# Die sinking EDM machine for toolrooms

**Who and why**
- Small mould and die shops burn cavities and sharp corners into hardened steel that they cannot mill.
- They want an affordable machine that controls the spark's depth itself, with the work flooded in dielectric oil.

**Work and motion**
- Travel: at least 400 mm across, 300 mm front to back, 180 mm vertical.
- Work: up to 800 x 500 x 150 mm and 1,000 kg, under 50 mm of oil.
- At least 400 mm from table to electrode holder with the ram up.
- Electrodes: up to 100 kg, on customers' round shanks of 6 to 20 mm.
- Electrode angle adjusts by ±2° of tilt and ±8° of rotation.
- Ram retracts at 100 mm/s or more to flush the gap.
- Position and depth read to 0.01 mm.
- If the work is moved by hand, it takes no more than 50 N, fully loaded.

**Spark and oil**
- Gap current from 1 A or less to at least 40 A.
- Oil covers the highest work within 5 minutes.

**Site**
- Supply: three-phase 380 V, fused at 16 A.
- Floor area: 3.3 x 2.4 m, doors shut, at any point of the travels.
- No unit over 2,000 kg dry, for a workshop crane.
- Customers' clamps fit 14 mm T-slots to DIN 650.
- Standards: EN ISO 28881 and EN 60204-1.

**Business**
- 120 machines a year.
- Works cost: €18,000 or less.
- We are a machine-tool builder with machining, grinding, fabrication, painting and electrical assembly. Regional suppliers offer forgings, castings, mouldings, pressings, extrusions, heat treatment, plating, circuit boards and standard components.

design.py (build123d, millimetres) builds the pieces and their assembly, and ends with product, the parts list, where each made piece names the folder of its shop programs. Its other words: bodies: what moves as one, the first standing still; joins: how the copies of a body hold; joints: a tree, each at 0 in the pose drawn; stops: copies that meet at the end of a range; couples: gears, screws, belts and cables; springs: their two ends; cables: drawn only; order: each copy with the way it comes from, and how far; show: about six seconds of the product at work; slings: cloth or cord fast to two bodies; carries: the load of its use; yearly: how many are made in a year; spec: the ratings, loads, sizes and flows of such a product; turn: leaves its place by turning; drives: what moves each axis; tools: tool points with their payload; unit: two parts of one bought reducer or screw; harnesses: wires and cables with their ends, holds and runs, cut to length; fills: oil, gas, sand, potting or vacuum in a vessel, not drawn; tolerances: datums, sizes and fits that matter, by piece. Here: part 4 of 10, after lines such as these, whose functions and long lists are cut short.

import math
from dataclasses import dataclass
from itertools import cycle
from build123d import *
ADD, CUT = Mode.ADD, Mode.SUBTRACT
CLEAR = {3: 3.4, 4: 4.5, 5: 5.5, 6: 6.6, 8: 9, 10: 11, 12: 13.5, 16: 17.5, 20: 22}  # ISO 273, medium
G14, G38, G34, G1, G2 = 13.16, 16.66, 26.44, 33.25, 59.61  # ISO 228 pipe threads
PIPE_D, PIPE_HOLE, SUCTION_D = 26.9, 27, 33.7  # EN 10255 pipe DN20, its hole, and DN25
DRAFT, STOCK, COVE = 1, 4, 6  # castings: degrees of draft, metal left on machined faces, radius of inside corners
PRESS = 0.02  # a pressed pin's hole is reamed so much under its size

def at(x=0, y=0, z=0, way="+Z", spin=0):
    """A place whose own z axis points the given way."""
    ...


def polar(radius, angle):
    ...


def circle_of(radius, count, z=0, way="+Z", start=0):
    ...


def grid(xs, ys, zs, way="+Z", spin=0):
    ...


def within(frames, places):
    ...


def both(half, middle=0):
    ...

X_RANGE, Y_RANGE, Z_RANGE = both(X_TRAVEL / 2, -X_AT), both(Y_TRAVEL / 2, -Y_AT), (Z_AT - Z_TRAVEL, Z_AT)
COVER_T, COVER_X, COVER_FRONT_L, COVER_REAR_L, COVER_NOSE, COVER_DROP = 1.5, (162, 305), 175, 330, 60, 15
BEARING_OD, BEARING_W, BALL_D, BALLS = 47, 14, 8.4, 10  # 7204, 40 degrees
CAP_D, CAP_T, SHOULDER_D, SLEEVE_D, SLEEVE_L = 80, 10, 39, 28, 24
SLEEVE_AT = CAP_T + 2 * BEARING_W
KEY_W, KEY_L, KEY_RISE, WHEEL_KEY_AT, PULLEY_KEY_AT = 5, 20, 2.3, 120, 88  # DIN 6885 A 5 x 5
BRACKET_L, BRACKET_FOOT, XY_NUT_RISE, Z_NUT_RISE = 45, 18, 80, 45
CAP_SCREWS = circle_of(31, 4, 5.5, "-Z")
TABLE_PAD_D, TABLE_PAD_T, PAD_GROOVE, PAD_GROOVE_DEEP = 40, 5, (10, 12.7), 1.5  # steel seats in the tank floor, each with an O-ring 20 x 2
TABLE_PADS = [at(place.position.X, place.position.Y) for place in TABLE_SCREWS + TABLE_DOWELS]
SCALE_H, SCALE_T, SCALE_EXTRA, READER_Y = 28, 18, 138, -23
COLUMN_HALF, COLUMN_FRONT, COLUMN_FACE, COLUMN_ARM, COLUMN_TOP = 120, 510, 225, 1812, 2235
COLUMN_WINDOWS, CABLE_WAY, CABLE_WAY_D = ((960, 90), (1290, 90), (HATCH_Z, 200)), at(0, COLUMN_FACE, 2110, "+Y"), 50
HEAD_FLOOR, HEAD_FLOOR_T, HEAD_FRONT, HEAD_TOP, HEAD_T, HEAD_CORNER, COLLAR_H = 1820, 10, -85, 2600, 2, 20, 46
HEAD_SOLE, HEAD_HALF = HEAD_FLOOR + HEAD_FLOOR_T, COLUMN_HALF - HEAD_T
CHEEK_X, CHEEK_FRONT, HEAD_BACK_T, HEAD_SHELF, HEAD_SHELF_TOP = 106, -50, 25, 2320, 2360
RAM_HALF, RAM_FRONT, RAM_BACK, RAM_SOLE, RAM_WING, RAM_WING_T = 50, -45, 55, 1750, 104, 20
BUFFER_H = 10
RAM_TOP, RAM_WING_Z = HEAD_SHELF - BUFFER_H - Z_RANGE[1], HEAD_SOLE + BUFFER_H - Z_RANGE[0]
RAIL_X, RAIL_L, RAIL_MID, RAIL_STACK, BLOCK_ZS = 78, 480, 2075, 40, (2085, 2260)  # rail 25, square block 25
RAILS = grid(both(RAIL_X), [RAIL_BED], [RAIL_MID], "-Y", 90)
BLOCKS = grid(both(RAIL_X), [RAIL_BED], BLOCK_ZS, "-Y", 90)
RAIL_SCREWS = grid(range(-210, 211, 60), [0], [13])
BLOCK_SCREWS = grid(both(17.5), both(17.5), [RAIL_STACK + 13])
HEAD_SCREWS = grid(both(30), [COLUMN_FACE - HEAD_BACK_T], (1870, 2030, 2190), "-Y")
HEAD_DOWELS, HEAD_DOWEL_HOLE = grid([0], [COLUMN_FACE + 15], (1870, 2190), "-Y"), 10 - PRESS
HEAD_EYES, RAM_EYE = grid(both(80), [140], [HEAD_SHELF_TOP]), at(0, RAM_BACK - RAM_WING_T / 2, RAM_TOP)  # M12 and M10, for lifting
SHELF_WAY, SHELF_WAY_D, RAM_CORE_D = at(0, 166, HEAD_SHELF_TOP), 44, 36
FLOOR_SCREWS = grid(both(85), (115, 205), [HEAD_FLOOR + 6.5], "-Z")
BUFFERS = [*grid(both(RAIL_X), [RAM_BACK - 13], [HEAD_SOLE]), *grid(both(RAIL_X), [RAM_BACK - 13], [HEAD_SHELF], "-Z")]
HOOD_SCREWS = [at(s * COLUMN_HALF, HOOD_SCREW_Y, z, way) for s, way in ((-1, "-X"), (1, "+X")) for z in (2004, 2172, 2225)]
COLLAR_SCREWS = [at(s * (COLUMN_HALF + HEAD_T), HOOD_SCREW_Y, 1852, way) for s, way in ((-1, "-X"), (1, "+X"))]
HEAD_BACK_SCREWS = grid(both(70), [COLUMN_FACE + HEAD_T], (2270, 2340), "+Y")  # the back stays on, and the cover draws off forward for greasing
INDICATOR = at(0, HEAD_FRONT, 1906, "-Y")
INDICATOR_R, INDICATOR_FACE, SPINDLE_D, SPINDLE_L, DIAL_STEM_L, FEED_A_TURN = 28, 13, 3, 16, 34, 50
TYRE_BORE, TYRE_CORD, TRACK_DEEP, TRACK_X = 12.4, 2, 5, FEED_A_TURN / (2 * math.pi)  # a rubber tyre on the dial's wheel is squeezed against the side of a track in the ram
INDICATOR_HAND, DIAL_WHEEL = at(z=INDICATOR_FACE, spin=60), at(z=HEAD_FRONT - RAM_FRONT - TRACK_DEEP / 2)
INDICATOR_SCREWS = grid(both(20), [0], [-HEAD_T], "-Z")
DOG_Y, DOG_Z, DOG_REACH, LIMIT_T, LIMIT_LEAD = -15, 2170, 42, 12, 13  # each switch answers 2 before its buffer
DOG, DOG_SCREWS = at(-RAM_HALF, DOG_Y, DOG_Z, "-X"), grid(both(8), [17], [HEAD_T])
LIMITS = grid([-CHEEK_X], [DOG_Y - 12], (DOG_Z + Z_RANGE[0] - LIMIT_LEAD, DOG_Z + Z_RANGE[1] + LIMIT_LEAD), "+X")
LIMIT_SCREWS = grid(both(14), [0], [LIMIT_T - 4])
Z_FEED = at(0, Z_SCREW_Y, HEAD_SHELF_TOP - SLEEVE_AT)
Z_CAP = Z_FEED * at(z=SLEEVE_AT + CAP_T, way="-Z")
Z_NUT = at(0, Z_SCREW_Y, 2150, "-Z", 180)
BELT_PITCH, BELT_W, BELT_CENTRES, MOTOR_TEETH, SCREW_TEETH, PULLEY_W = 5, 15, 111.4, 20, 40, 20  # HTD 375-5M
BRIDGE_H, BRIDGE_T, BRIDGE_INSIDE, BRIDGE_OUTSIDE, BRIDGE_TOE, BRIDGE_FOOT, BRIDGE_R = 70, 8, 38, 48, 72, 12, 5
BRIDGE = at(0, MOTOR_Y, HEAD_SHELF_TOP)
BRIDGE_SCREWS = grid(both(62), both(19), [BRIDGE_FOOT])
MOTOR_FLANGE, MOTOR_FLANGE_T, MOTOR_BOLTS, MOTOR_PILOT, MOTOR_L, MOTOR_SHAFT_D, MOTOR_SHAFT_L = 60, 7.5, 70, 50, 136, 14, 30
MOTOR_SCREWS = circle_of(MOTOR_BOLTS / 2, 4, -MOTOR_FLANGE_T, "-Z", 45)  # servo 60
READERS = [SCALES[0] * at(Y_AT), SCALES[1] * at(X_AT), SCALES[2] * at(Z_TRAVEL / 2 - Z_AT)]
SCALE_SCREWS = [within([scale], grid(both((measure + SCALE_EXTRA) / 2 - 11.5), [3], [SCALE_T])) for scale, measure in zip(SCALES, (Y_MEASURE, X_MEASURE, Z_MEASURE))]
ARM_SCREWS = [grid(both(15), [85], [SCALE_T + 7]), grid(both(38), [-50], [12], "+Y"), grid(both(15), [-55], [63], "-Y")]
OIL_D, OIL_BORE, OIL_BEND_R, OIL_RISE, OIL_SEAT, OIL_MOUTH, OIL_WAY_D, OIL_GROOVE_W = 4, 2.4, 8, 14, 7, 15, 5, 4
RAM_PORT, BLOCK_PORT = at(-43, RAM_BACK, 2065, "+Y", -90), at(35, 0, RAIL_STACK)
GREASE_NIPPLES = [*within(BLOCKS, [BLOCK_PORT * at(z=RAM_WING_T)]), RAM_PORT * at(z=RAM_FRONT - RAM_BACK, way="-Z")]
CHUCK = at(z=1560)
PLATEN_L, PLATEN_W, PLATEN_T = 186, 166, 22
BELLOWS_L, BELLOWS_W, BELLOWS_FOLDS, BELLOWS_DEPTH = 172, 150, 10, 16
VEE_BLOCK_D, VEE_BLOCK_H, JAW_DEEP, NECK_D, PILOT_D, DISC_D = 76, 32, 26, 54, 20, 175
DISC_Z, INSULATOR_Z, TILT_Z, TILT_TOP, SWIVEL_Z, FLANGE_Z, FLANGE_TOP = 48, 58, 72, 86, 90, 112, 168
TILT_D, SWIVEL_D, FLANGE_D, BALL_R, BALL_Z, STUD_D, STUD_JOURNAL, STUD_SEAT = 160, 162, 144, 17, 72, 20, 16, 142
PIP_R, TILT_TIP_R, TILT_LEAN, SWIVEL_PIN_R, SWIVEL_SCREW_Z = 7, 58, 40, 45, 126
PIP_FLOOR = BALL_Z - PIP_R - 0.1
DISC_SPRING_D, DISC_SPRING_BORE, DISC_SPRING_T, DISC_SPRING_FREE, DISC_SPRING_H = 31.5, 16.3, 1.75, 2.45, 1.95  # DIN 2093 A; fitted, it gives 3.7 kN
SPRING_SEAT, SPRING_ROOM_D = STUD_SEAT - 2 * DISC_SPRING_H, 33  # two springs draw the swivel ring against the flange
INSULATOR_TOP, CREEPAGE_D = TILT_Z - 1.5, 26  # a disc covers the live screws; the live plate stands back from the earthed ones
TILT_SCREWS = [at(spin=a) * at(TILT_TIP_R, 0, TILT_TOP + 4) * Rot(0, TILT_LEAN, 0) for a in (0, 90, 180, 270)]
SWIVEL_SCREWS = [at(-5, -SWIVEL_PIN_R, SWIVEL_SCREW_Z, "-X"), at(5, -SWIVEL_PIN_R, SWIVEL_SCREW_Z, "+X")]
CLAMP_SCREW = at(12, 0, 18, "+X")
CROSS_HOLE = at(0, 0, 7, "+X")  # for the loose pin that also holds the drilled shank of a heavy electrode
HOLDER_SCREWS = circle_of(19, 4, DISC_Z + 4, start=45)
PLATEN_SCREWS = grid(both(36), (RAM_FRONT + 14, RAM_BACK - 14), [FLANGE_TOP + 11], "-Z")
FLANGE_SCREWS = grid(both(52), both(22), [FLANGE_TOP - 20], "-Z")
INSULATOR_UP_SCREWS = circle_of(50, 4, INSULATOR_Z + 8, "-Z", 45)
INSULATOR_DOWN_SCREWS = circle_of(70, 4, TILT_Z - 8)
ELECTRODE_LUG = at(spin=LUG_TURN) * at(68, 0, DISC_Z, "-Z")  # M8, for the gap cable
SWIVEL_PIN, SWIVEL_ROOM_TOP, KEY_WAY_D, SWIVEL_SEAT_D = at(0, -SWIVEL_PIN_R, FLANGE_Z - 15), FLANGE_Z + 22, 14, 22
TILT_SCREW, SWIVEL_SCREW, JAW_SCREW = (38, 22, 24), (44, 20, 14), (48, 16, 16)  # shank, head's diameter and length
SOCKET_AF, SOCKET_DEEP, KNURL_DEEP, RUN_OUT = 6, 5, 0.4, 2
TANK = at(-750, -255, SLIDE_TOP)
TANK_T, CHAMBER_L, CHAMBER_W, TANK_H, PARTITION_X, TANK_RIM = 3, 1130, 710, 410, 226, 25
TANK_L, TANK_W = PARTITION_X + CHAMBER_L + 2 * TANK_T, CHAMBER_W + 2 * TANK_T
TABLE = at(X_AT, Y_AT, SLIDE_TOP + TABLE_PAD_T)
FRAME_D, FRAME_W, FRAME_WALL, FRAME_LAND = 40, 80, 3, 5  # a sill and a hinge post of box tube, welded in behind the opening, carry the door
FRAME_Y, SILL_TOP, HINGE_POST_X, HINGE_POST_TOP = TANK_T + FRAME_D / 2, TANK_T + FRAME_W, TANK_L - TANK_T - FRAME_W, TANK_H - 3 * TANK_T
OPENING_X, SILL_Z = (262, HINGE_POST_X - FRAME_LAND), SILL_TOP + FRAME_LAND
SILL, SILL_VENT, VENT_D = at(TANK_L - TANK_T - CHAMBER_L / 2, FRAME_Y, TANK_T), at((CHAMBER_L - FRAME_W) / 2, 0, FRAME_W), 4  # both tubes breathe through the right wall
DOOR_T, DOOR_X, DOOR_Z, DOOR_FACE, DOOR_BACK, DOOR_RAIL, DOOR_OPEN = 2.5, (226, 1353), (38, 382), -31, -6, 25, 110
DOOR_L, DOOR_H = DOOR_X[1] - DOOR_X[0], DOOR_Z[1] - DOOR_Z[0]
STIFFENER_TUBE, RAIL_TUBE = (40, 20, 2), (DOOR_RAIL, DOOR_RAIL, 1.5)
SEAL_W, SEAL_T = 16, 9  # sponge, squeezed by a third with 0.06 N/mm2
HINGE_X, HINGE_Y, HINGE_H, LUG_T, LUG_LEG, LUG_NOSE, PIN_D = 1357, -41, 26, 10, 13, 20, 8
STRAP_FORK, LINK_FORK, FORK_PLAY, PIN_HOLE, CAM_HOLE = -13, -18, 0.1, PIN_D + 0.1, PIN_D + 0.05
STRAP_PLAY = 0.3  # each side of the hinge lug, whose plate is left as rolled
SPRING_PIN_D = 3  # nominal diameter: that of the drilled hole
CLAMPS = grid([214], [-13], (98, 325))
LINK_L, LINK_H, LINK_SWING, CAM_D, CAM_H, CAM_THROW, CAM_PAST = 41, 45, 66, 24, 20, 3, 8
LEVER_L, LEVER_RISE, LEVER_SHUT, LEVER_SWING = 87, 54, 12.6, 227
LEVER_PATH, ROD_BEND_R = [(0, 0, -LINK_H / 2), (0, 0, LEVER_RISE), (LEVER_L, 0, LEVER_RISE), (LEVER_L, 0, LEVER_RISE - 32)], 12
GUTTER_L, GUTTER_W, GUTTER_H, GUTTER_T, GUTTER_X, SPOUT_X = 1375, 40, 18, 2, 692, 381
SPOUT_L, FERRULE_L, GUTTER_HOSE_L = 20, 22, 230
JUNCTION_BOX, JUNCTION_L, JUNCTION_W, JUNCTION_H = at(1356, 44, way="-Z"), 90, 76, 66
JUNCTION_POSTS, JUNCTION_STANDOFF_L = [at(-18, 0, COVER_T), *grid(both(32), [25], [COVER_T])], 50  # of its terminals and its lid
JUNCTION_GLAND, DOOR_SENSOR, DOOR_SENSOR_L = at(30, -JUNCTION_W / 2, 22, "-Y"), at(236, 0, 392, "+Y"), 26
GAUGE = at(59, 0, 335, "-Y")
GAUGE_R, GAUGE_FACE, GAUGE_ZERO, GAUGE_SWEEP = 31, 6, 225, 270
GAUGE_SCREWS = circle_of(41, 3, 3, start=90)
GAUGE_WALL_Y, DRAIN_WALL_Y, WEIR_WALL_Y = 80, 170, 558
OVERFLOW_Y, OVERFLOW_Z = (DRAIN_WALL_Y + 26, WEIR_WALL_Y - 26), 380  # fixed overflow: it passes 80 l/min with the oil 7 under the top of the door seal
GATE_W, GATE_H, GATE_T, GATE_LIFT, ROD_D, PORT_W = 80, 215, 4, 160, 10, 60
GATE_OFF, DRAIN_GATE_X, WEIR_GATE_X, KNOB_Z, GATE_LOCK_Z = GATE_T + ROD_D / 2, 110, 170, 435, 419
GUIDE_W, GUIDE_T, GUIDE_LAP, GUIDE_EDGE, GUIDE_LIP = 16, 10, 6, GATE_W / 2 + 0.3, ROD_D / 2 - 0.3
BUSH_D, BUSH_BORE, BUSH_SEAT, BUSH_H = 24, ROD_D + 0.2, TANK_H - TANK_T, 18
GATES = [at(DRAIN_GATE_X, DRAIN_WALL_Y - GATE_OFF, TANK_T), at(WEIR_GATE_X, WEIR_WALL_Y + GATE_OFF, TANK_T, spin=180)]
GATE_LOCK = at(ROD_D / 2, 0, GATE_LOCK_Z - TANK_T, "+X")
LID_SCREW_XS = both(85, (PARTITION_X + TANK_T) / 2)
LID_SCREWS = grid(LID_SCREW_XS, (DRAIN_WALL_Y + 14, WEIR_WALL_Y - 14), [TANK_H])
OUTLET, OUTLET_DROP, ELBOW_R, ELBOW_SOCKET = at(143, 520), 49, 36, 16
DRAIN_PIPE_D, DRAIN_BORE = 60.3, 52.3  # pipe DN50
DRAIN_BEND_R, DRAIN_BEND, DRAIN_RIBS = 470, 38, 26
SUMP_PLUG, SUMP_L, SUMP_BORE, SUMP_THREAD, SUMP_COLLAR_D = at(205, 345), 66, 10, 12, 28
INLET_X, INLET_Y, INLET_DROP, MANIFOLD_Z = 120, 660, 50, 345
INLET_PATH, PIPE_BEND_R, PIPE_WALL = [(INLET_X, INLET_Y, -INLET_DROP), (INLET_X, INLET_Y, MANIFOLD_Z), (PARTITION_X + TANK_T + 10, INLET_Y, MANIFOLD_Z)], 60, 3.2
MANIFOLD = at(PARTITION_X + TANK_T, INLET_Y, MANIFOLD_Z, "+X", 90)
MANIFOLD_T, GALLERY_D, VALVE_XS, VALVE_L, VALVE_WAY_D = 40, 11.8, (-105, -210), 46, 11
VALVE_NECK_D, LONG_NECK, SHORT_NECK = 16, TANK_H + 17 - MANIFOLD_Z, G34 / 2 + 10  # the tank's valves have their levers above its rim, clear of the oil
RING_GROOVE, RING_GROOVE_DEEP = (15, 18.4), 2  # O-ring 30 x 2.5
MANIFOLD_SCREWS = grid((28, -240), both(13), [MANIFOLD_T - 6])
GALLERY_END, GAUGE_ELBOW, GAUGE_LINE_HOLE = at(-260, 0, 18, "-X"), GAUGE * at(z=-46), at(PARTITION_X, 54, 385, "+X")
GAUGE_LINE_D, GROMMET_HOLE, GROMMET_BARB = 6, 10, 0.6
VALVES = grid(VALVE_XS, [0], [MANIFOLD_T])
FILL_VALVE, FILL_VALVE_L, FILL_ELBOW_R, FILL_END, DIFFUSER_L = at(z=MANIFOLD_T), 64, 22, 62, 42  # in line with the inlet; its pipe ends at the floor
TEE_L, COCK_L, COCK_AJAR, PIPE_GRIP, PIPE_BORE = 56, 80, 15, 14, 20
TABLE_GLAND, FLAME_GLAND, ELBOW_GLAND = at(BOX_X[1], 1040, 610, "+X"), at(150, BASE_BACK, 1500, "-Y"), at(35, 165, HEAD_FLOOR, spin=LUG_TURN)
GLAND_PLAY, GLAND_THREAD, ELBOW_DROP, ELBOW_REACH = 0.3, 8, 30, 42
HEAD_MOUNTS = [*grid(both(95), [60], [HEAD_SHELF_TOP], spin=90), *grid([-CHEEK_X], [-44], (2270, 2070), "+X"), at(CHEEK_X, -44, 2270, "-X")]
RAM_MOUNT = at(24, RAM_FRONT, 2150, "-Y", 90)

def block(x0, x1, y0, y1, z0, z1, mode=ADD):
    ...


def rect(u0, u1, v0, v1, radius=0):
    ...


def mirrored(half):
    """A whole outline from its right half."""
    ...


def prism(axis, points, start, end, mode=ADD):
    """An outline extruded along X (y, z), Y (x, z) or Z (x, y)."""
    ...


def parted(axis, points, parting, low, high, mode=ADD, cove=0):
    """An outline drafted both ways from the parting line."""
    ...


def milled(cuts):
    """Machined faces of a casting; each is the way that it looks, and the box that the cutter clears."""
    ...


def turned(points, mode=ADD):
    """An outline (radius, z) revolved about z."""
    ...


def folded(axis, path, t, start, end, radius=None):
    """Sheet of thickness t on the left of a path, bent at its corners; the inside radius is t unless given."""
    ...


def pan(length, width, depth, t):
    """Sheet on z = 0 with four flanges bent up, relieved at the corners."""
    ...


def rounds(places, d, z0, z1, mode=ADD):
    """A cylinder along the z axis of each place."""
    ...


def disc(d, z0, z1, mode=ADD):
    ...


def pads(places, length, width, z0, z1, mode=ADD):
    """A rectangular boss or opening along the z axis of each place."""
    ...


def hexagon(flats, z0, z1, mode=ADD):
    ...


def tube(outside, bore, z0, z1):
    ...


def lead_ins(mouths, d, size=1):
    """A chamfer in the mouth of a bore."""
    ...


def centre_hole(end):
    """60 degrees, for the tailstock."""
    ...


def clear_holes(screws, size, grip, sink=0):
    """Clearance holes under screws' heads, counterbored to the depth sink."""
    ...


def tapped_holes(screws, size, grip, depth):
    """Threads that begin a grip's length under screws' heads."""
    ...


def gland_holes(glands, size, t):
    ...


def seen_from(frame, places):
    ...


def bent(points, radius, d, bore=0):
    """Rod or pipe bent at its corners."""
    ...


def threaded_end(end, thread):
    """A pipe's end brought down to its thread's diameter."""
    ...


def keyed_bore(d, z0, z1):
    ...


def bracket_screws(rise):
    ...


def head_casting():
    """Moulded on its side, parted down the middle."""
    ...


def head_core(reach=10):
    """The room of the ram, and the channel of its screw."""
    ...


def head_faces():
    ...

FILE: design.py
def make_head_housing():
    with BuildPart() as housing:
        head_casting()
        add(head_core(), mode=CUT)
        milled(head_faces())
        rounds([Z_FEED], SHOULDER_D, -20, CAP_T, CUT)
        rounds([Z_FEED], BEARING_OD, CAP_T, SLEEVE_AT, CUT)
        lead_ins([Z_FEED * at(z=SLEEVE_AT)], BEARING_OD)
        rounds([CABLE_WAY, SHELF_WAY], SHELF_WAY_D, -55, 0, CUT)
        clear_holes(HEAD_SCREWS, 16, HEAD_BACK_T, 10)
        rounds(HEAD_DOWELS, HEAD_DOWEL_HOLE, 15, 50, CUT)
        tapped_holes(HEAD_EYES, 12, 0, 24)
        tapped_holes(within(RAILS, RAIL_SCREWS), 6, 13, 15)
        tapped_holes(within([Z_CAP], CAP_SCREWS), 5, 4.5, 11)
        tapped_holes(within([BRIDGE], BRIDGE_SCREWS), 8, BRIDGE_FOOT, 18)
        tapped_holes(FLOOR_SCREWS, 6, 3.5, 16)
        tapped_holes(BUFFERS[2:], 6, 0, 12)
        tapped_holes(HOOD_SCREWS + HEAD_BACK_SCREWS, 5, HEAD_T, 12)
        tapped_holes(COLLAR_SCREWS, 5, 2 * HEAD_T, 12)
        tapped_holes(within(LIMITS, LIMIT_SCREWS), 4, LIMIT_T - 4, HEAD_HALF - CHEEK_X)
        tapped_holes(SCALE_SCREWS[2], 4, SCALE_T, HEAD_HALF - CHEEK_X)
        tapped_holes(HEAD_MOUNTS, 4, 0, HEAD_HALF - CHEEK_X)
    return housing.part


def ram_casting():
    """Moulded on its side, parted down the middle."""
    wing = RAM_BACK - RAM_WING_T
    parted("X", rect(RAM_FRONT - STOCK, RAM_BACK + STOCK + 1, RAM_SOLE - STOCK, RAM_TOP + STOCK + 1, 4), 0, *both(RAM_HALF + STOCK))
    parted("X", rect(wing - STOCK - 1, RAM_BACK + STOCK + 1, RAM_WING_Z - STOCK - 1, RAM_TOP + STOCK + 1, 4), 0, *both(RAM_WING + STOCK))
    prism("Z", mirrored([(RAM_HALF + 2, wing - 16), (RAM_HALF + STOCK + 1, wing - STOCK - 1, COVE), (RAM_HALF + 16, wing - 2)]), RAM_WING_Z, RAM_TOP)


def ram_core(reach=10):
    with BuildPart(mode=Mode.PRIVATE) as core:
        parted("X", rect(RAM_FRONT + 14, RAM_BACK - RAM_WING_T, RAM_SOLE + 34, RAM_TOP + reach + 10, 10), 0, *both(RAM_HALF - 14), cove=8)
        disc(RAM_CORE_D, RAM_SOLE - reach, RAM_SOLE + 40)
    return core.part

def dial_track():
    z = INDICATOR.position.Z
    return rect(TRACK_X - 20, TRACK_X, z - Z_RANGE[1] - 15, z - Z_RANGE[0] + 15, 7)


def make_ram():
    with BuildPart() as ram:
        block(*both(RAM_HALF), RAM_FRONT, RAM_BACK, RAM_SOLE, RAM_TOP)
        prism("Y", mirrored([(RAM_HALF, RAM_SOLE), (RAM_HALF, RAM_WING_Z, 12), (RAM_WING, RAM_WING_Z), (RAM_WING, RAM_TOP)]), RAM_BACK - RAM_WING_T, RAM_BACK)
        add(ram_core(), mode=CUT)
        prism("Y", dial_track(), RAM_FRONT, RAM_FRONT + TRACK_DEEP, CUT)
        clear_holes(within(BLOCKS, BLOCK_SCREWS), 6, 13, 7)
        tapped_holes(GREASE_NIPPLES[:4], 6, 0, RAM_WING_T)
        rounds([RAM_PORT], OIL_WAY_D, RAM_FRONT - RAM_BACK, 0, CUT)
        tapped_holes([RAM_PORT, GREASE_NIPPLES[4]], 6, 0, 8)
        tapped_holes(within([Z_NUT], bracket_screws(Z_NUT_RISE)), 8, BRACKET_FOOT, 16)
        tapped_holes(within([CHUCK], PLATEN_SCREWS), 10, 11, 23)
        tapped_holes([RAM_EYE], 10, 0, 20)
        tapped_holes(within(READERS[2:], ARM_SCREWS[2]), 5, 8, 10)
        tapped_holes(within([DOG], DOG_SCREWS), 5, HEAD_T, 20)
        tapped_holes([RAM_MOUNT], 4, 0, 10)
    return ram.part


def make_limit_dog():
    with BuildPart() as dog:
        folded("X", [(-24, DOG_REACH - HEAD_T), (0, DOG_REACH - HEAD_T), (0, 0), (26, 0)], HEAD_T, *both(15))
        clear_holes(DOG_SCREWS, 5, HEAD_T)
    return dog.part


def make_limit_switch():
    with BuildPart() as switch:
        prism("Z", rect(*both(20), *both(13), 2), 0, LIMIT_T)
        clear_holes(LIMIT_SCREWS, 4, LIMIT_T - 4, 4)
    return switch.part


def rail_section(play=0):
    return mirrored([(11.5 + play, 0), (11.5 + play, 8 + play), (8.3 + play, 11 + play), (8.3 + play, 14 - play), (11.5 + play, 17 - play), (11.5 + play, 20 + play), (9.5 + play, 22 + play)])


def make_rail():
    with BuildPart() as rail:
        prism("X", rail_section(), *both(RAIL_L / 2))
        rounds(RAIL_SCREWS, 7, -13, 0, CUT)
        rounds(RAIL_SCREWS, 11, 0, 9, CUT)
    return rail.part


def make_rail_block():
    with BuildPart() as carriage:
        block(*both(29), *both(24), 5.5, RAIL_STACK)
        block(*both(42), *both(23), 6, RAIL_STACK - 2)
        rounds([BLOCK_PORT], 10, -2, 0)
        rounds([BLOCK_PORT], 3, -20, 0, CUT)
        prism("X", rail_section(0.03), *both(42), CUT)
        tapped_holes(BLOCK_SCREWS, 6, 13, 8)
    return carriage.part


def make_buffer():
    with BuildPart() as buffer:
        turned([(0, -9), (3, -9), (3, 0), (10, 0), (10, BUFFER_H, 2), (0, BUFFER_H)])
    return buffer.part


def pulley_radius(teeth):
    return BELT_PITCH * teeth / math.tau - 0.57  # HTD 5M


def make_pulley(teeth, bore):
    radius = pulley_radius(teeth)
    with BuildPart() as pulley:
        disc(2 * radius, 1.5, PULLEY_W - 1.5)
        rounds(circle_of(radius - 0.6, teeth, start=180 / teeth), 3, 0, PULLEY_W, CUT)
        rounds([at(), at(z=PULLEY_W - 1.5)], 2 * radius + 6, 0, 1.5)
        disc(bore + 12, PULLEY_W, PULLEY_W + 8)
        keyed_bore(bore, 0, PULLEY_W + 8)
        rounds([at(0, 0, PULLEY_W + 4, "+Y")], 4, 0, bore, CUT)
    return pulley.part


def make_belt():
    small, large = pulley_radius(MOTOR_TEETH), pulley_radius(SCREW_TEETH)
    lean = -math.degrees(math.asin((large - small) / BELT_CENTRES))
    with BuildPart() as belt:
        for extra, mode in ((1.7, ADD), (0, CUT)):
            (x0, y0), (x1, y1) = polar(small + extra, lean), polar(large + extra, lean)
            with BuildSketch():
                with BuildLine():
                    ThreePointArc((-x0, y0), (0, -small - extra), (x0, y0))
                    Line((x0, y0), (x1, BELT_CENTRES + y1))
                    ThreePointArc((x1, BELT_CENTRES + y1), (0, BELT_CENTRES + large + extra), (-x1, BELT_CENTRES + y1))
                    Line((-x1, BELT_CENTRES + y1), (-x0, y0))
                make_face()
            extrude(amount=BELT_W / 2, both=True, mode=mode)
    return belt.part


def make_motor_bridge():
    with BuildPart() as bridge:
        prism("Y", mirrored([(BRIDGE_INSIDE, BRIDGE_H - BRIDGE_T, BRIDGE_R), (BRIDGE_INSIDE, 0), (BRIDGE_TOE, 0), (BRIDGE_TOE, BRIDGE_FOOT), (BRIDGE_OUTSIDE, BRIDGE_FOOT, BRIDGE_R), (BRIDGE_OUTSIDE, BRIDGE_H)]), *both(33))
        disc(MOTOR_PILOT, 0, BRIDGE_H, CUT)
        rounds(circle_of(MOTOR_BOLTS / 2, 4, start=45), 5, BRIDGE_H - BRIDGE_T, BRIDGE_H, CUT)
        with BuildSketch():  # slots to tension the belt
            with Locations(*[(p.position.X, p.position.Y) for p in BRIDGE_SCREWS]):
                SlotOverall(15, CLEAR[8], rotation=90)
        extrude(amount=BRIDGE_FOOT, mode=CUT)
    return bridge.part


def make_servo_case():
    with BuildPart() as case:
        prism("Z", rect(*both(MOTOR_FLANGE / 2), *both(MOTOR_FLANGE / 2), 3), -110, 0)
        pads(MOTOR_SCREWS, 12, 12, 0, 110, CUT)
        disc(56, -MOTOR_L, -110)
        disc(MOTOR_PILOT - 0.02, 0, 3)
        pads(grid([0], [27], (-95, -123), "+Y"), 20, 16, 0, 12)  # power and encoder plugs
        clear_holes(MOTOR_SCREWS, 5, MOTOR_FLANGE_T)
        disc(MOTOR_SHAFT_D + 0.1, -100, 3, CUT)
        disc(27, -66, -19, CUT)
    return case.part


def make_servo_shaft():
    with BuildPart() as shaft:
        disc(MOTOR_SHAFT_D - 0.02, -99.9, MOTOR_SHAFT_L)
        disc(26, -65, -20)
        prism("Y", rect(*both(KEY_W / 2), *both(KEY_L / 2, 18), 2.4), 0, MOTOR_SHAFT_D / 2 + 2)
    return shaft.part


def hood_path(extra=0):
    half, front = COLUMN_HALF + extra, HEAD_FRONT - extra
    return [(-half, COLUMN_FACE), (-half, front), (half, front), (half, COLUMN_FACE)]


def hood_inside(play=0):
    return mirrored([(HEAD_HALF - play, HEAD_FRONT + HEAD_T + play, HEAD_CORNER), (HEAD_HALF - play, COLUMN_FACE)])


def head_floor_plate():
    with BuildPart(mode=Mode.PRIVATE) as plate:
        prism("Z", hood_inside(0.5), HEAD_FLOOR, HEAD_SOLE)
        prism("Z", rect(*both(RAM_HALF + 3), RAM_FRONT - 3, RAM_BACK + 3, 5), HEAD_FLOOR, HEAD_SOLE, CUT)
        rounds([ELBOW_GLAND], 16 + GLAND_PLAY, 0, HEAD_FLOOR_T, CUT)
    return plate.part


def make_head_floor():
    with BuildPart() as floor:
        add(head_floor_plate())
        clear_holes(FLOOR_SCREWS, 6, 3.5, 6.5)
        tapped_holes(BUFFERS[:2], 6, 0, HEAD_FLOOR_T)
    return floor.part


def make_head_cover():
    with BuildPart() as cover:
        folded("Z", hood_path(), HEAD_T, HEAD_FLOOR, HEAD_TOP, HEAD_CORNER)
        clear_holes(HOOD_SCREWS + COLLAR_SCREWS, 5, 2 * HEAD_T)
        clear_holes(within([INDICATOR], INDICATOR_SCREWS), 3, HEAD_T)
        rounds([INDICATOR], 22, -HEAD_T, 0, CUT)
    return cover.part


def make_head_cap():
    with BuildPart() as cap:
        prism("Z", hood_inside(), -HEAD_T, 0)
    return cap.part


def make_head_back():
    with BuildPart() as back:
        block(*both(COLUMN_HALF), COLUMN_FACE, COLUMN_FACE + HEAD_T, COLUMN_TOP + 2, HEAD_TOP)
        pads(grid(range(-80, 81, 16), [COLUMN_FACE], [HEAD_TOP - 90], "+Y"), 6, 100, 0, HEAD_T, CUT)
        clear_holes(HEAD_BACK_SCREWS, 5, HEAD_T)
    return back.part


def make_head_collar():
    with BuildPart() as collar:
        folded("Z", hood_path(HEAD_T), HEAD_T, HEAD_FLOOR, HEAD_FLOOR + COLLAR_H, HEAD_CORNER + HEAD_T)
        clear_holes(COLLAR_SCREWS, 5, HEAD_T)
    return collar.part


def dial_face(radius, z, angles):
    """Ticks on an instrument's face, and the bore for its hand's spindle."""
    pads([at(spin=a) * at(radius - 4) for a in angles], 5, 0.8, z - 0.3, z, CUT)
    disc(SPINDLE_D + 0.1, z - SPINDLE_L, z, CUT)


def make_hand(radius):
    with BuildPart() as hand:
        prism("Z", [(-radius / 4, -1.2), (radius - 6, -0.4), (radius - 6, 0.4), (-radius / 4, 1.2)], 0.5, 1.3)
        disc(6, 0.5, 2)
        disc(SPINDLE_D, -SPINDLE_L, 0.5)
    return hand.part


def make_depth_dial():
    with BuildPart() as dial:
        turned([(0, -DIAL_STEM_L), (10, -DIAL_STEM_L), (10, 0), (30, 0), (30, 8), (32, 8), (32, 16, 2), (28.5, 16), (28.5, INDICATOR_FACE), (0, INDICATOR_FACE)])
        dial_face(INDICATOR_R, INDICATOR_FACE, range(0, 360, 18))
        disc(SPINDLE_D + 0.1, -DIAL_STEM_L, 0, CUT)
        tapped_holes(INDICATOR_SCREWS, 3, HEAD_T, 8)
    return dial.part


def make_depth_hand():
    wheel = INDICATOR_HAND.inverse() * DIAL_WHEEL
    with BuildPart() as hand:
        add(make_hand(INDICATOR_R))
        disc(SPINDLE_D, wheel.position.Z, -SPINDLE_L)
        disc(2 * SPINDLE_D, wheel.position.Z, -DIAL_STEM_L - 0.1 - INDICATOR_FACE)
        rounds([wheel], TYRE_BORE + 1.2, -2, 2)  # measuring wheel, with a groove into which the tyre is stretched
        with Locations(wheel):
            Torus((TYRE_BORE + 0.1 + TYRE_CORD) / 2, TYRE_CORD / 2, mode=CUT)
    return hand.part


def make_bellows():
    height, steps = HEAD_FLOOR - RAM_SOLE, 2 * BELLOWS_FOLDS
    with BuildPart() as bellows:
        for wall, mode in ((0, ADD), (2.5, CUT)):
            for k in range(steps + 1):
                inset = 2 * (wall + BELLOWS_DEPTH * (k % 2))
                with BuildSketch(Plane.XY.offset(height * k / steps)):
                    Rectangle(BELLOWS_L - inset, BELLOWS_W - inset)
            loft(ruled=True, mode=mode)
    return bellows.part


# ======== Electrode chuck


def make_platen():
    with BuildPart() as platen:
        prism("Z", rect(*both(PLATEN_L / 2), *both(PLATEN_W / 2), 3), FLANGE_TOP, FLANGE_TOP + PLATEN_T)
        clear_holes(PLATEN_SCREWS, 10, 11, 11)
        tapped_holes(FLANGE_SCREWS, 8, 20, PLATEN_T)
    return platen.part


def make_chuck_flange():
    radius = FLANGE_D / 2
    with BuildPart() as flange:
        turned([(STUD_JOURNAL / 2, FLANGE_Z), (radius, FLANGE_Z, 3), (radius, FLANGE_TOP - 14, 3), (radius - 6, FLANGE_TOP - 10), (radius - 6, FLANGE_TOP), (SPRING_ROOM_D / 2, FLANGE_TOP), (SPRING_ROOM_D / 2, SPRING_SEAT), (STUD_JOURNAL / 2, SPRING_SEAT)])
        prism("Z", rect(*both(15), *both(8, -SWIVEL_PIN_R), 4.5), FLANGE_Z, SWIVEL_ROOM_TOP, CUT)  # room for the swivel pin
        rounds(SWIVEL_SCREWS, 8, 0, 40, CUT)
        rounds(SWIVEL_SCREWS, SWIVEL_SEAT_D, 36, 70, CUT)
        lead_ins([at(z=FLANGE_Z, way="-Z")], STUD_JOURNAL, 0.8)
        clear_holes(FLANGE_SCREWS, 8, 20, 40)
    return flange.part


def make_swivel_ring():
    radius = SWIVEL_D / 2
    with BuildPart() as ring:
        turned([(STUD_D / 2, SWIVEL_Z), (radius, SWIVEL_Z, 1), (radius, SWIVEL_Z + 11), (radius - 13, FLANGE_Z), (STUD_D / 2, FLANGE_Z)])
        rounds(TILT_SCREWS, 8, -6, 40, CUT)
        rounds([SWIVEL_PIN], 10 - PRESS, SWIVEL_Z - FLANGE_Z, 15, CUT)
        lead_ins([at(z=SWIVEL_Z, way="-Z")], STUD_D)
        rounds(FLANGE_SCREWS, KEY_WAY_D, 0, FLANGE_TOP, CUT)  # ways to the flange's screws
    return ring.part


def make_ball_stud():
    with BuildPart() as stud:
        with Locations(at(z=BALL_Z)):
            Sphere(BALL_R)
        disc(2 * BALL_R, BALL_Z - BALL_R, BALL_Z - 4, CUT)
        for d, top in ((STUD_D + 0.04, FLANGE_Z), (STUD_JOURNAL - 0.04, STUD_SEAT), (12, STUD_SEAT + 20)):
            disc(d, BALL_Z, top)
            chamfer(stud.edges().sort_by(Axis.Z)[-1], 0.5 if d > 12 else 1.2)
        with Locations(at(z=BALL_Z)):  # a pip about the same centre keeps the seat on the ball
            Sphere(PIP_R)
        centre_hole(at(z=STUD_SEAT + 20))
    return stud.part


def make_disc_spring():
    inner, outer = DISC_SPRING_BORE / 2, DISC_SPRING_D / 2
    with BuildPart() as spring:  # its rim lies on z = 0
        turned([(outer - 0.5, 0), (outer, 0), (outer, DISC_SPRING_T), (inner + 0.5, DISC_SPRING_H), (inner, DISC_SPRING_H), (inner, DISC_SPRING_H - DISC_SPRING_T)])
    return spring.part


def make_tilt_plate():
    with BuildPart() as plate:
        turned([(STUD_D / 2 + 1.5, TILT_Z), (TILT_D / 2, TILT_Z), (TILT_D / 2, TILT_TOP, 2), (STUD_D / 2 + 1.5, TILT_TOP)])
        with Locations(at(z=BALL_Z)):  # ball seat
            Sphere(BALL_R + 0.02, mode=CUT)
        tapped_holes(INSULATOR_UP_SCREWS, 6, 6, TILT_TOP - TILT_Z)
        rounds(FLANGE_SCREWS, KEY_WAY_D, 0, FLANGE_TOP, CUT)
    return plate.part


def make_insulating_plate():
    with BuildPart() as insulator:  # no screw reaches from one side's metal to the other's
        disc(DISC_D, INSULATOR_Z, INSULATOR_TOP)
        disc(2 * BALL_R + 4, PIP_FLOOR, TILT_Z, CUT)
        clear_holes(INSULATOR_UP_SCREWS + INSULATOR_DOWN_SCREWS, 6, 6, 8)
    return insulator.part


def make_insulating_disc():
    with BuildPart() as cover:
        tube(DISC_D, 2 * BALL_R + 4, INSULATOR_TOP, TILT_Z)
        clear_holes(INSULATOR_UP_SCREWS, 6, 6)
    return cover.part


def make_electrode_plate():
    with BuildPart() as plate:
        turned([(PILOT_D / 2, DISC_Z), (DISC_D / 2, DISC_Z, 2), (DISC_D / 2, INSULATOR_Z), (PILOT_D / 2, INSULATOR_Z)])
        tapped_holes(INSULATOR_DOWN_SCREWS, 6, 6, INSULATOR_Z - DISC_Z)
        rounds(INSULATOR_UP_SCREWS, CREEPAGE_D, 0, 20, CUT)
        tapped_holes([ELECTRODE_LUG], 8, 0, INSULATOR_Z - DISC_Z)
        clear_holes(HOLDER_SCREWS, 6, 4, 6)
    return plate.part


def make_electrode_holder():
    pilot = PILOT_D / 2 - 0.02
    with BuildPart() as holder:
        turned([(0, 0), (VEE_BLOCK_D / 2, 0, 2), (VEE_BLOCK_D / 2, VEE_BLOCK_H, 2), (NECK_D / 2, VEE_BLOCK_H), (NECK_D / 2, DISC_Z), (pilot, DISC_Z), (pilot, DISC_Z + 5, 1), (0, DISC_Z + 5)])
        prism("Z", [(-14, 0, 3.1), (0, -14, 4), (16, -14, 4), (16, 14, 4), (0, 14, 4)], 0, JAW_DEEP, CUT)  # V for shanks of 6 to 20
        rounds([CLAMP_SCREW], 8, 0, VEE_BLOCK_D / 2, CUT)
        rounds([CROSS_HOLE], PIN_HOLE, *both(VEE_BLOCK_D), CUT)
        tapped_holes(HOLDER_SCREWS, 6, 4, 14)
    return holder.part


def knurled_screw(shank, head_d, head_l, ball=False):
    """M8, with the tip, or the centre of a ball tip, on z = 0."""
    top = shank + head_l
    tip = [(0, -4), (4, -4, 3.99)] if ball else [(0, 0), (3, 0), (4, 1)]
    with BuildPart() as screw:
        turned([*tip, (4, shank), (head_d / 2, shank), (head_d / 2, top, 1.5), (0, top)])
        pads([at(spin=20 * k + 10) * at(head_d / 2, spin=45) for k in range(18)], 1.4 * KNURL_DEEP, 1.4 * KNURL_DEEP, shank, top, CUT)
        hexagon(SOCKET_AF, top - SOCKET_DEEP, top, CUT)
        disc(SOCKET_AF - 0.1, top - SOCKET_DEEP - 1.5, top, CUT)
        if not ball:
            centre_hole(at(way="-Z"))
    return screw.part


def make_tilt_screw():
    return knurled_screw(*TILT_SCREW, ball=True)


def make_swivel_screw():
    return knurled_screw(*SWIVEL_SCREW)


def make_clamp_screw():
    return knurled_screw(*JAW_SCREW)


# ======== Work tank


def make_tank_shell():
    with BuildPart() as shell:
        folded("X", [(0, TANK_H), (0, 0), (TANK_W, 0), (TANK_W, TANK_H), (TANK_W - TANK_RIM, TANK_H)], TANK_T, 0, TANK_L)
        prism("Y", rect(*OPENING_X, SILL_Z, TANK_H + 30, 15), 0, TANK_T, CUT)
        rounds(seen_from(TANK, within([TABLE], TABLE_PADS)), TABLE_PAD_D + 0.1, -TABLE_PAD_T, 0, CUT)
        rounds([GAUGE], 69, -TANK_T, 0, CUT)
        tapped_holes(within([GAUGE], GAUGE_SCREWS), 3, 3, TANK_T)
        rounds([DOOR_SENSOR], 8, 0, TANK_T, CUT)  # M8 x 1
        for place, d in ((OUTLET, G2), (SUMP_PLUG, G38), (at(INLET_X, INLET_Y), PIPE_HOLE)):
            rounds([place], d, 0, TANK_T, CUT)
    return shell.part


def tank_section(top=TANK_H - TANK_T, corner=TANK_T):
    return [(TANK_T, TANK_T, TANK_T), (TANK_W - TANK_T, TANK_T, TANK_T), (TANK_W - TANK_T, top, corner), (TANK_T, top)]


def make_tank_left_wall():
    with BuildPart() as wall:
        prism("X", tank_section(), 0, TANK_T)
    return wall.part


def make_tank_right_wall():
    with BuildPart() as wall:
        prism("X", tank_section(TANK_H - 8, 0), -TANK_T, 0)
        folded("Y", [(0, TANK_H - 8), (0, TANK_H), (-TANK_RIM, TANK_H)], TANK_T, TANK_T, TANK_W - TANK_RIM - 0.5)
        rounds([at(0, FRAME_Y, SILL_TOP - FRAME_W / 2, "-X")], VENT_D, 0, TANK_T, CUT)
    return wall.part


def make_tank_sill():
    with BuildPart() as sill:
        add(box_tube(FRAME_D, FRAME_W, FRAME_WALL, CHAMBER_L))
        rounds([SILL_VENT], VENT_D, -FRAME_WALL, 0, CUT)
    return sill.part


def make_hinge_post():
    return box_tube(FRAME_D, FRAME_W, FRAME_WALL, HINGE_POST_TOP - SILL_TOP)


def make_hinge_post_cap():
    with BuildPart() as cap:
        prism("Z", rect(0, FRAME_W, *both(FRAME_D / 2), 1.5 * FRAME_WALL), 0, TANK_T)
    return cap.part


def make_tank_partition():
    with BuildPart() as wall:
        prism("X", tank_section(), PARTITION_X, PARTITION_X + TANK_T)
        for opening in (rect(GAUGE_WALL_Y + 10, DRAIN_WALL_Y - 10, -10, 100, 8), rect(WEIR_WALL_Y + 20, TANK_W - 20, -10, 290, 8), rect(*OVERFLOW_Y, OVERFLOW_Z, TANK_H + 10, 4)):
            prism("X", opening, PARTITION_X, PARTITION_X + TANK_T, CUT)
        rounds([MANIFOLD], PIPE_HOLE, -TANK_T, 0, CUT)
        rounds([GAUGE_LINE_HOLE], GROMMET_HOLE, 0, TANK_T, CUT)
        tapped_holes(within([MANIFOLD], MANIFOLD_SCREWS), 6, MANIFOLD_T - 6, TANK_T)
    return wall.part


def bulkhead(port=None):
    """A wall across the left compartment; its face is y = 0, and a gate covers the port between two heights."""
    with BuildPart() as wall:
        folded("X", [(22, TANK_H - TANK_T), (0, TANK_H - TANK_T), (0, TANK_T)], TANK_T, TANK_T, PARTITION_X)
        if port:
            x, low, high = port
            prism("Y", rect(*both(PORT_W / 2, x), low, high, 6), 0, TANK_T, CUT)
            rounds(grid(LID_SCREW_XS, [14], [TANK_H]), 5, -2 * TANK_T, 0, CUT)
    return wall.part


def make_gauge_wall():
    return bulkhead()


def make_drain_wall():
    return bulkhead((DRAIN_GATE_X, -10, 90))


def make_weir_wall():
    return bulkhead((PARTITION_X + TANK_T - WEIR_GATE_X, 200, 390))


def make_compartment_lid():
    with BuildPart() as lid:
        block(0, PARTITION_X + TANK_T, TANK_T + 0.5, TANK_W - TANK_RIM - 0.5, TANK_H - TANK_T, TANK_H)
        rounds(GATES, 16, 0, TANK_H, CUT)
        clear_holes(LID_SCREWS, 5, TANK_T)
    return lid.part


def make_gate():
    with BuildPart() as gate:
        prism("Y", rect(*both(GATE_W / 2), 0, GATE_H, 2), ROD_D / 2, GATE_OFF - 0.05)
    return gate.part


def make_gate_rod():
    top = KNOB_Z - TANK_T
    with BuildPart() as rod:
        turned([(0, GATE_H - 60), (ROD_D / 2, GATE_H - 60), (ROD_D / 2, top), (4, top), (4, top + 11), (3, top + 12), (0, top + 12)])
    return rod.part


def make_gate_guide():
    left, length = GUIDE_EDGE - GUIDE_LAP, both((GATE_H + GATE_LIFT) / 2)
    with BuildPart() as guide:
        block(left, left + GUIDE_W, GATE_OFF - GUIDE_T, GATE_OFF, *length)
        block(left, GUIDE_EDGE, GUIDE_LIP, GATE_OFF, *length, CUT)
    return guide.part


def make_rod_bush():
    low, top = GATE_H + GATE_LIFT, BUSH_SEAT + BUSH_H
    with BuildPart() as bush:
        turned([(BUSH_BORE / 2, low), (8, low, 1), (8, BUSH_SEAT), (BUSH_D / 2, BUSH_SEAT), (BUSH_D / 2, top, 1), (BUSH_BORE / 2, top)])
        rounds([GATE_LOCK], 5, -2, 10, CUT)
    return bush.part


def make_ball_knob():
    with BuildPart() as knob:
        with Locations(at(z=15)):
            Sphere(17.5)
        disc(35, -5, 0, CUT)
        disc(8, 0, 15, CUT)
    return knob.part


def make_thumb_screw():
    with BuildPart() as screw:
        turned([(0, 0), (2.5, 0), (2.5, 12), (8, 12), (8, 18, 1), (0, 18)])
    return screw.part


def make_door_skin():
    with BuildPart() as skin:
        pan(DOOR_L, DOOR_H, DOOR_BACK - DOOR_FACE - DOOR_T, DOOR_T)
    return skin.part


def make_door_liner():
    with BuildPart() as plate:
        block(*DOOR_X, DOOR_BACK - DOOR_T, DOOR_BACK, *DOOR_Z)
    return plate.part


def box_tube(width, height, wall, length):
    with BuildPart() as bar:
        prism("X", rect(*both(width / 2), 0, height, 1.5 * wall), *both(length / 2))
        prism("X", rect(*both(width / 2 - wall), wall, height - wall, wall / 2), *both(length / 2), CUT)
    return bar.part


def make_door_stiffener():
    return box_tube(*STIFFENER_TUBE, DOOR_L - 20)


def make_door_rail():
    return box_tube(*RAIL_TUBE, DOOR_L)


def make_door_seal():
    left, right, low, top = OPENING_X[0] - 4, OPENING_X[1] + 4, SILL_Z - 2, DOOR_Z[1] + DOOR_RAIL - 3
    with BuildPart() as seal:
        prism("Y", [(left, top), (left, low, 15), (right, low, 15), (right, top), (right + SEAL_W, top), (right + SEAL_W, low - SEAL_W, 31), (left - SEAL_W, low - SEAL_W, 31), (left - SEAL_W, top)], DOOR_BACK, DOOR_BACK + SEAL_T)
    return seal.part


def make_hinge_strap():
    face = DOOR_FACE - HINGE_Y
    with BuildPart() as strap:
        prism("Z", [(-90, face), (-90, -2, 4), (0, -2), (0, face)], *both(HINGE_H / 2))
        disc(2 * face, *both(HINGE_H / 2))
        fillet(strap.edges().filter_by(Axis.Z).sort_by_distance((-face, 0, 0))[0], 7)
        block(STRAP_FORK, face, -face, face, *both(LUG_T / 2 + STRAP_PLAY), CUT)
        disc(PIN_HOLE, *both(HINGE_H / 2), CUT)
    return strap.part


def make_hinge_lug():
    wall = TANK_L - HINGE_X
    root, tip = [(at(spin=DOOR_OPEN) * at(x, -2)).position for x in (0, -LUG_NOSE)]  # the strap stops on this nose
    with BuildPart() as lug:
        prism("Z", [(-2, 0), (root.X, root.Y), (tip.X, tip.Y), (wall + LUG_LEG, tip.Y, 5), (wall + LUG_LEG, 70 - HINGE_Y, 3), (wall, 70 - HINGE_Y), (wall, -HINGE_Y), (-2, -HINGE_Y)], *both(LUG_T / 2))
        disc(19, *both(LUG_T / 2))
        disc(PIN_D - PRESS, *both(LUG_T / 2), CUT)
    return lug.part


def make_clamp_lug():
    with BuildPart() as lug:
        prism("Z", [(-9, 13), (-9, -9, 8), (9, -9, 8), (9, 13)], *both(CAM_H / 2))
        disc(PIN_D - PRESS, *both(CAM_H / 2), CUT)
    return lug.part


def make_clamp_link():
    with BuildPart() as link:
        prism("Z", [(10, 10, 9), (-10, 10, 9), (-10, -12, 10), (-26, -27), (-26, -LINK_L - 11, 6), (10, -LINK_L - 11, 6)], *both(LINK_H / 2))
        block(LINK_FORK, 10, -LINK_L - 11, 10, *both(CAM_H / 2 + FORK_PLAY), CUT)
        rounds([at(), at(0, -LINK_L)], PIN_HOLE, *both(LINK_H / 2), CUT)
    return link.part


def make_clamp_cam():
    with BuildPart() as cam:  # shut, it stands past its dead centre
        rounds([at(*polar(CAM_THROW, 90 + CAM_PAST - LEVER_SHUT))], CAM_D, *both(CAM_H / 2))
        disc(CAM_HOLE, *both(CAM_H / 2), CUT)
        rounds([at(way="+X")], SPRING_PIN_D, *both(CAM_D), CUT)
    return cam.part

def make_clamp_lever():
    with BuildPart() as lever:
        bent(LEVER_PATH, ROD_BEND_R, PIN_D)
        rounds([at(way="+X")], SPRING_PIN_D, *both(PIN_D), CUT)
    return lever.part


def make_door_strike():
    face = DOOR_FACE - CLAMPS[0].position.Y
    with BuildPart() as strike:
        prism("Y", rect(-7, 44, *both(9), 4), CAM_D / 2 + polar(CAM_THROW, CAM_PAST)[0] - LINK_L - PRESS, face)
    return strike.part


def make_gutter():
    with BuildPart() as gutter:
        pan(GUTTER_L, GUTTER_W, GUTTER_H, GUTTER_T)
        rounds([at(SPOUT_X - GUTTER_X)], G34, 0, GUTTER_T, CUT)
    return gutter.part


def pipe_stub(size, bore, tip, end):
    """A pipe thread's diameter, with a lead-in at the tip."""
    turned([(bore / 2, tip), (size / 2 - 1, tip), (size / 2, tip + 1), (size / 2, end), (bore / 2, end)])


def make_gutter_spout():
    with BuildPart() as spout:
        pipe_stub(G34, PIPE_BORE, 0, SPOUT_L)
    return spout.part


def make_gutter_hose_end():
    with BuildPart() as end:
        hexagon(34, -3, PIPE_GRIP - 2)
        disc(32, -FERRULE_L, -3)
        disc(G34, 0, PIPE_GRIP, CUT)
        disc(PIPE_BORE, -FERRULE_L, 0, CUT)
    return end.part


def make_junction_box():
    with BuildPart() as box:
        pan(JUNCTION_L, JUNCTION_W, JUNCTION_H, COVER_T)
        gland_holes([JUNCTION_GLAND], 16, COVER_T)
    return box.part


def make_junction_box_lid():
    with BuildPart() as lid:
        prism("Z", rect(*both(JUNCTION_L / 2 - 2), *both(JUNCTION_W / 2 - 2), 2), 0, COVER_T)
        clear_holes(JUNCTION_POSTS[1:], 4, COVER_T)
    return lid.part


def make_door_sensor():
    with BuildPart() as sensor:  # with its lock nut
        disc(8, -4, DOOR_SENSOR_L)
        hexagon(11, TANK_T, TANK_T + 4)
    return sensor.part


def make_pressure_gauge():
    with BuildPart() as gauge:
        turned([(0, -46), (G14 / 2, -46), (G14 / 2, -26), (34, -26), (34, 0), (46, 0), (46, 3, 1), (37.5, 3), (37, 10, 2), (33, 10), (33, GAUGE_FACE), (0, GAUGE_FACE)])
        dial_face(GAUGE_R, GAUGE_FACE, range(GAUGE_ZERO - GAUGE_SWEEP, GAUGE_ZERO + 1, GAUGE_SWEEP // 10))
        clear_holes(GAUGE_SCREWS, 3, 3)
    return gauge.part


def make_drain_nipple():
    with BuildPart() as nipple:
        pipe_stub(G2, DRAIN_BORE, 0, OUTLET_DROP + TANK_T)
    return nipple.part


def make_sump_nipple():
    with BuildPart() as nipple:
        pipe_stub(G38, SUMP_BORE, -SUMP_L, TANK_T)
        tube(SUMP_COLLAR_D, SUMP_BORE, -4, 0)  # weld collar
    return nipple.part


def make_pipe_cap(thread):
    with BuildPart() as cap:
        hexagon(thread + 4, -4, 10)
        disc(thread, 0, 10, CUT)
    return cap.part


def make_elbow(thread, radius, socket, male):
    """Malleable iron elbow from +z round to +x; a street elbow starts with a male end."""
    outside, bore, mouth = thread + 8, thread - 8, at(radius, 0, radius, "+X")
    with BuildPart() as elbow:
        with BuildSketch():
            Circle(outside / 2)
            Circle(bore / 2, mode=CUT)
        revolve(axis=Axis((radius, 0, 0), (0, 1, 0)), revolution_arc=90)
        sockets = [mouth] if male else [mouth, at(way="-Z")]
        rounds(sockets, outside + 1, 0, socket)
        rounds(sockets, outside + 7, socket - 8, socket)
        rounds(sockets, thread, 0, socket, CUT)
        if male:
            tube(thread, bore, -socket, 0)
    return elbow.part


def make_hose_tail():
    with BuildPart() as tail:
        disc(G2, -ELBOW_SOCKET, 0)
        hexagon(65, 0, 12)
        disc(54, 12, 50)
        disc(46, -ELBOW_SOCKET, 50, CUT)
    return tail.part


def make_drain_hose():
    along = [at(DRAIN_BEND_R) * Rot(0, DRAIN_BEND * (k + 0.5) / DRAIN_RIBS, 0) * at(-DRAIN_BEND_R) for k in range(DRAIN_RIBS)]
    with BuildPart() as hose:
        for d, mode in ((61, ADD), (54, CUT)):
            with BuildSketch():
                Circle(d / 2)
            revolve(axis=Axis((DRAIN_BEND_R, 0, 0), (0, 1, 0)), revolution_arc=DRAIN_BEND, mode=mode)
            disc(d, -40, 0, mode)
            if mode == ADD:
                rounds([at(z=-18), at(z=-6), *along], 71, -3, 3)
    return hose.part


def make_inlet_pipe():
    with BuildPart() as pipe:
        bent(INLET_PATH, PIPE_BEND_R, PIPE_D, PIPE_D - 2 * PIPE_WALL)
        threaded_end(at(*INLET_PATH[0], "+Z"), G34)
    return pipe.part


def make_manifold():
    with BuildPart() as manifold:
        block(GALLERY_END.position.X, 40, *both(MANIFOLD_T / 2), 0, MANIFOLD_T)
        disc(PIPE_HOLE, 0, 24, CUT)
        rounds([FILL_VALVE], G34, -16, 0, CUT)
        rounds([GALLERY_END], GALLERY_D, GALLERY_END.position.X, 0, CUT)
        rounds([GALLERY_END], G14, -12, 0, CUT)
        turned(rect(*RING_GROOVE, 0, RING_GROOVE_DEEP), CUT)
        rounds(VALVES, G38, -14, 0, CUT)
        rounds(VALVES, VALVE_WAY_D, -22, 0, CUT)
        clear_holes(MANIFOLD_SCREWS, 6, MANIFOLD_T, 6)
    return manifold.part


def make_tube_fitting():
    with BuildPart() as fitting:
        turned([(2, -9), (G14 / 2, -9), (G14 / 2, 16), (3, 16), (3, 4), (2, 4)])
        hexagon(17, 0, 8)
        disc(4, 0, 8, CUT)
    return fitting.part


def make_gauge_elbow():
    outlet = [at(0, 0, -8, "+X")]
    with BuildPart() as elbow:
        hexagon(17, -15, 10)
        rounds(outlet, 12, 0, 22)
        disc(G14, 0, 10, CUT)
        disc(4, -10, 0, CUT)
        rounds(outlet, 4.5, 0, 22, CUT)
        rounds(outlet, GAUGE_LINE_D, 10, 22, CUT)
    return elbow.part


def make_o_ring(bore, cord):
    with BuildPart() as ring:
        Torus((bore + cord) / 2, cord / 2)
    return ring.part


def valve_stem(length):
    return at(0, 0, length / 2, "+Y")


def make_valve_body(thread, length, male, seat):
    bore, stem = 0.6 * thread, valve_stem(length)
    with BuildPart() as body:
        hexagon(thread + 8, 0, length)
        rounds([stem], thread + 6, 0, thread / 2 + 10)
        rounds([stem], VALVE_NECK_D, 0, seat)
        rounds([stem], thread + 6, seat - 5, seat + 3)
        pads([stem * at(16, -16)], 40, 40, seat, seat + 3, CUT)  # a quarter turn for the lever
        disc(thread, length - PIPE_GRIP, length, CUT)
        disc(thread, *((-12, 0, ADD) if male else (0, PIPE_GRIP, CUT)))
        disc(bore, -12, length, CUT)
        rounds([stem], bore + 5.1, *both(bore / 2 + 2.05), CUT)
        rounds([stem], 8.1, 0, seat + 3, CUT)
    return body.part


def make_valve_plug(thread, lever, seat):
    bore = 0.6 * thread
    with BuildPart() as plug:
        disc(bore + 5, *both(bore / 2 + 2))
        rounds([at(way="+Y")], bore, *both(thread), CUT)
        disc(8, bore / 2 + 2, seat + 4)
        prism("Z", [(-4, 0), (-4, -lever, 3), (4, -lever, 3), (4, 0)], seat + 0.1, seat + 4)
    return plug.part
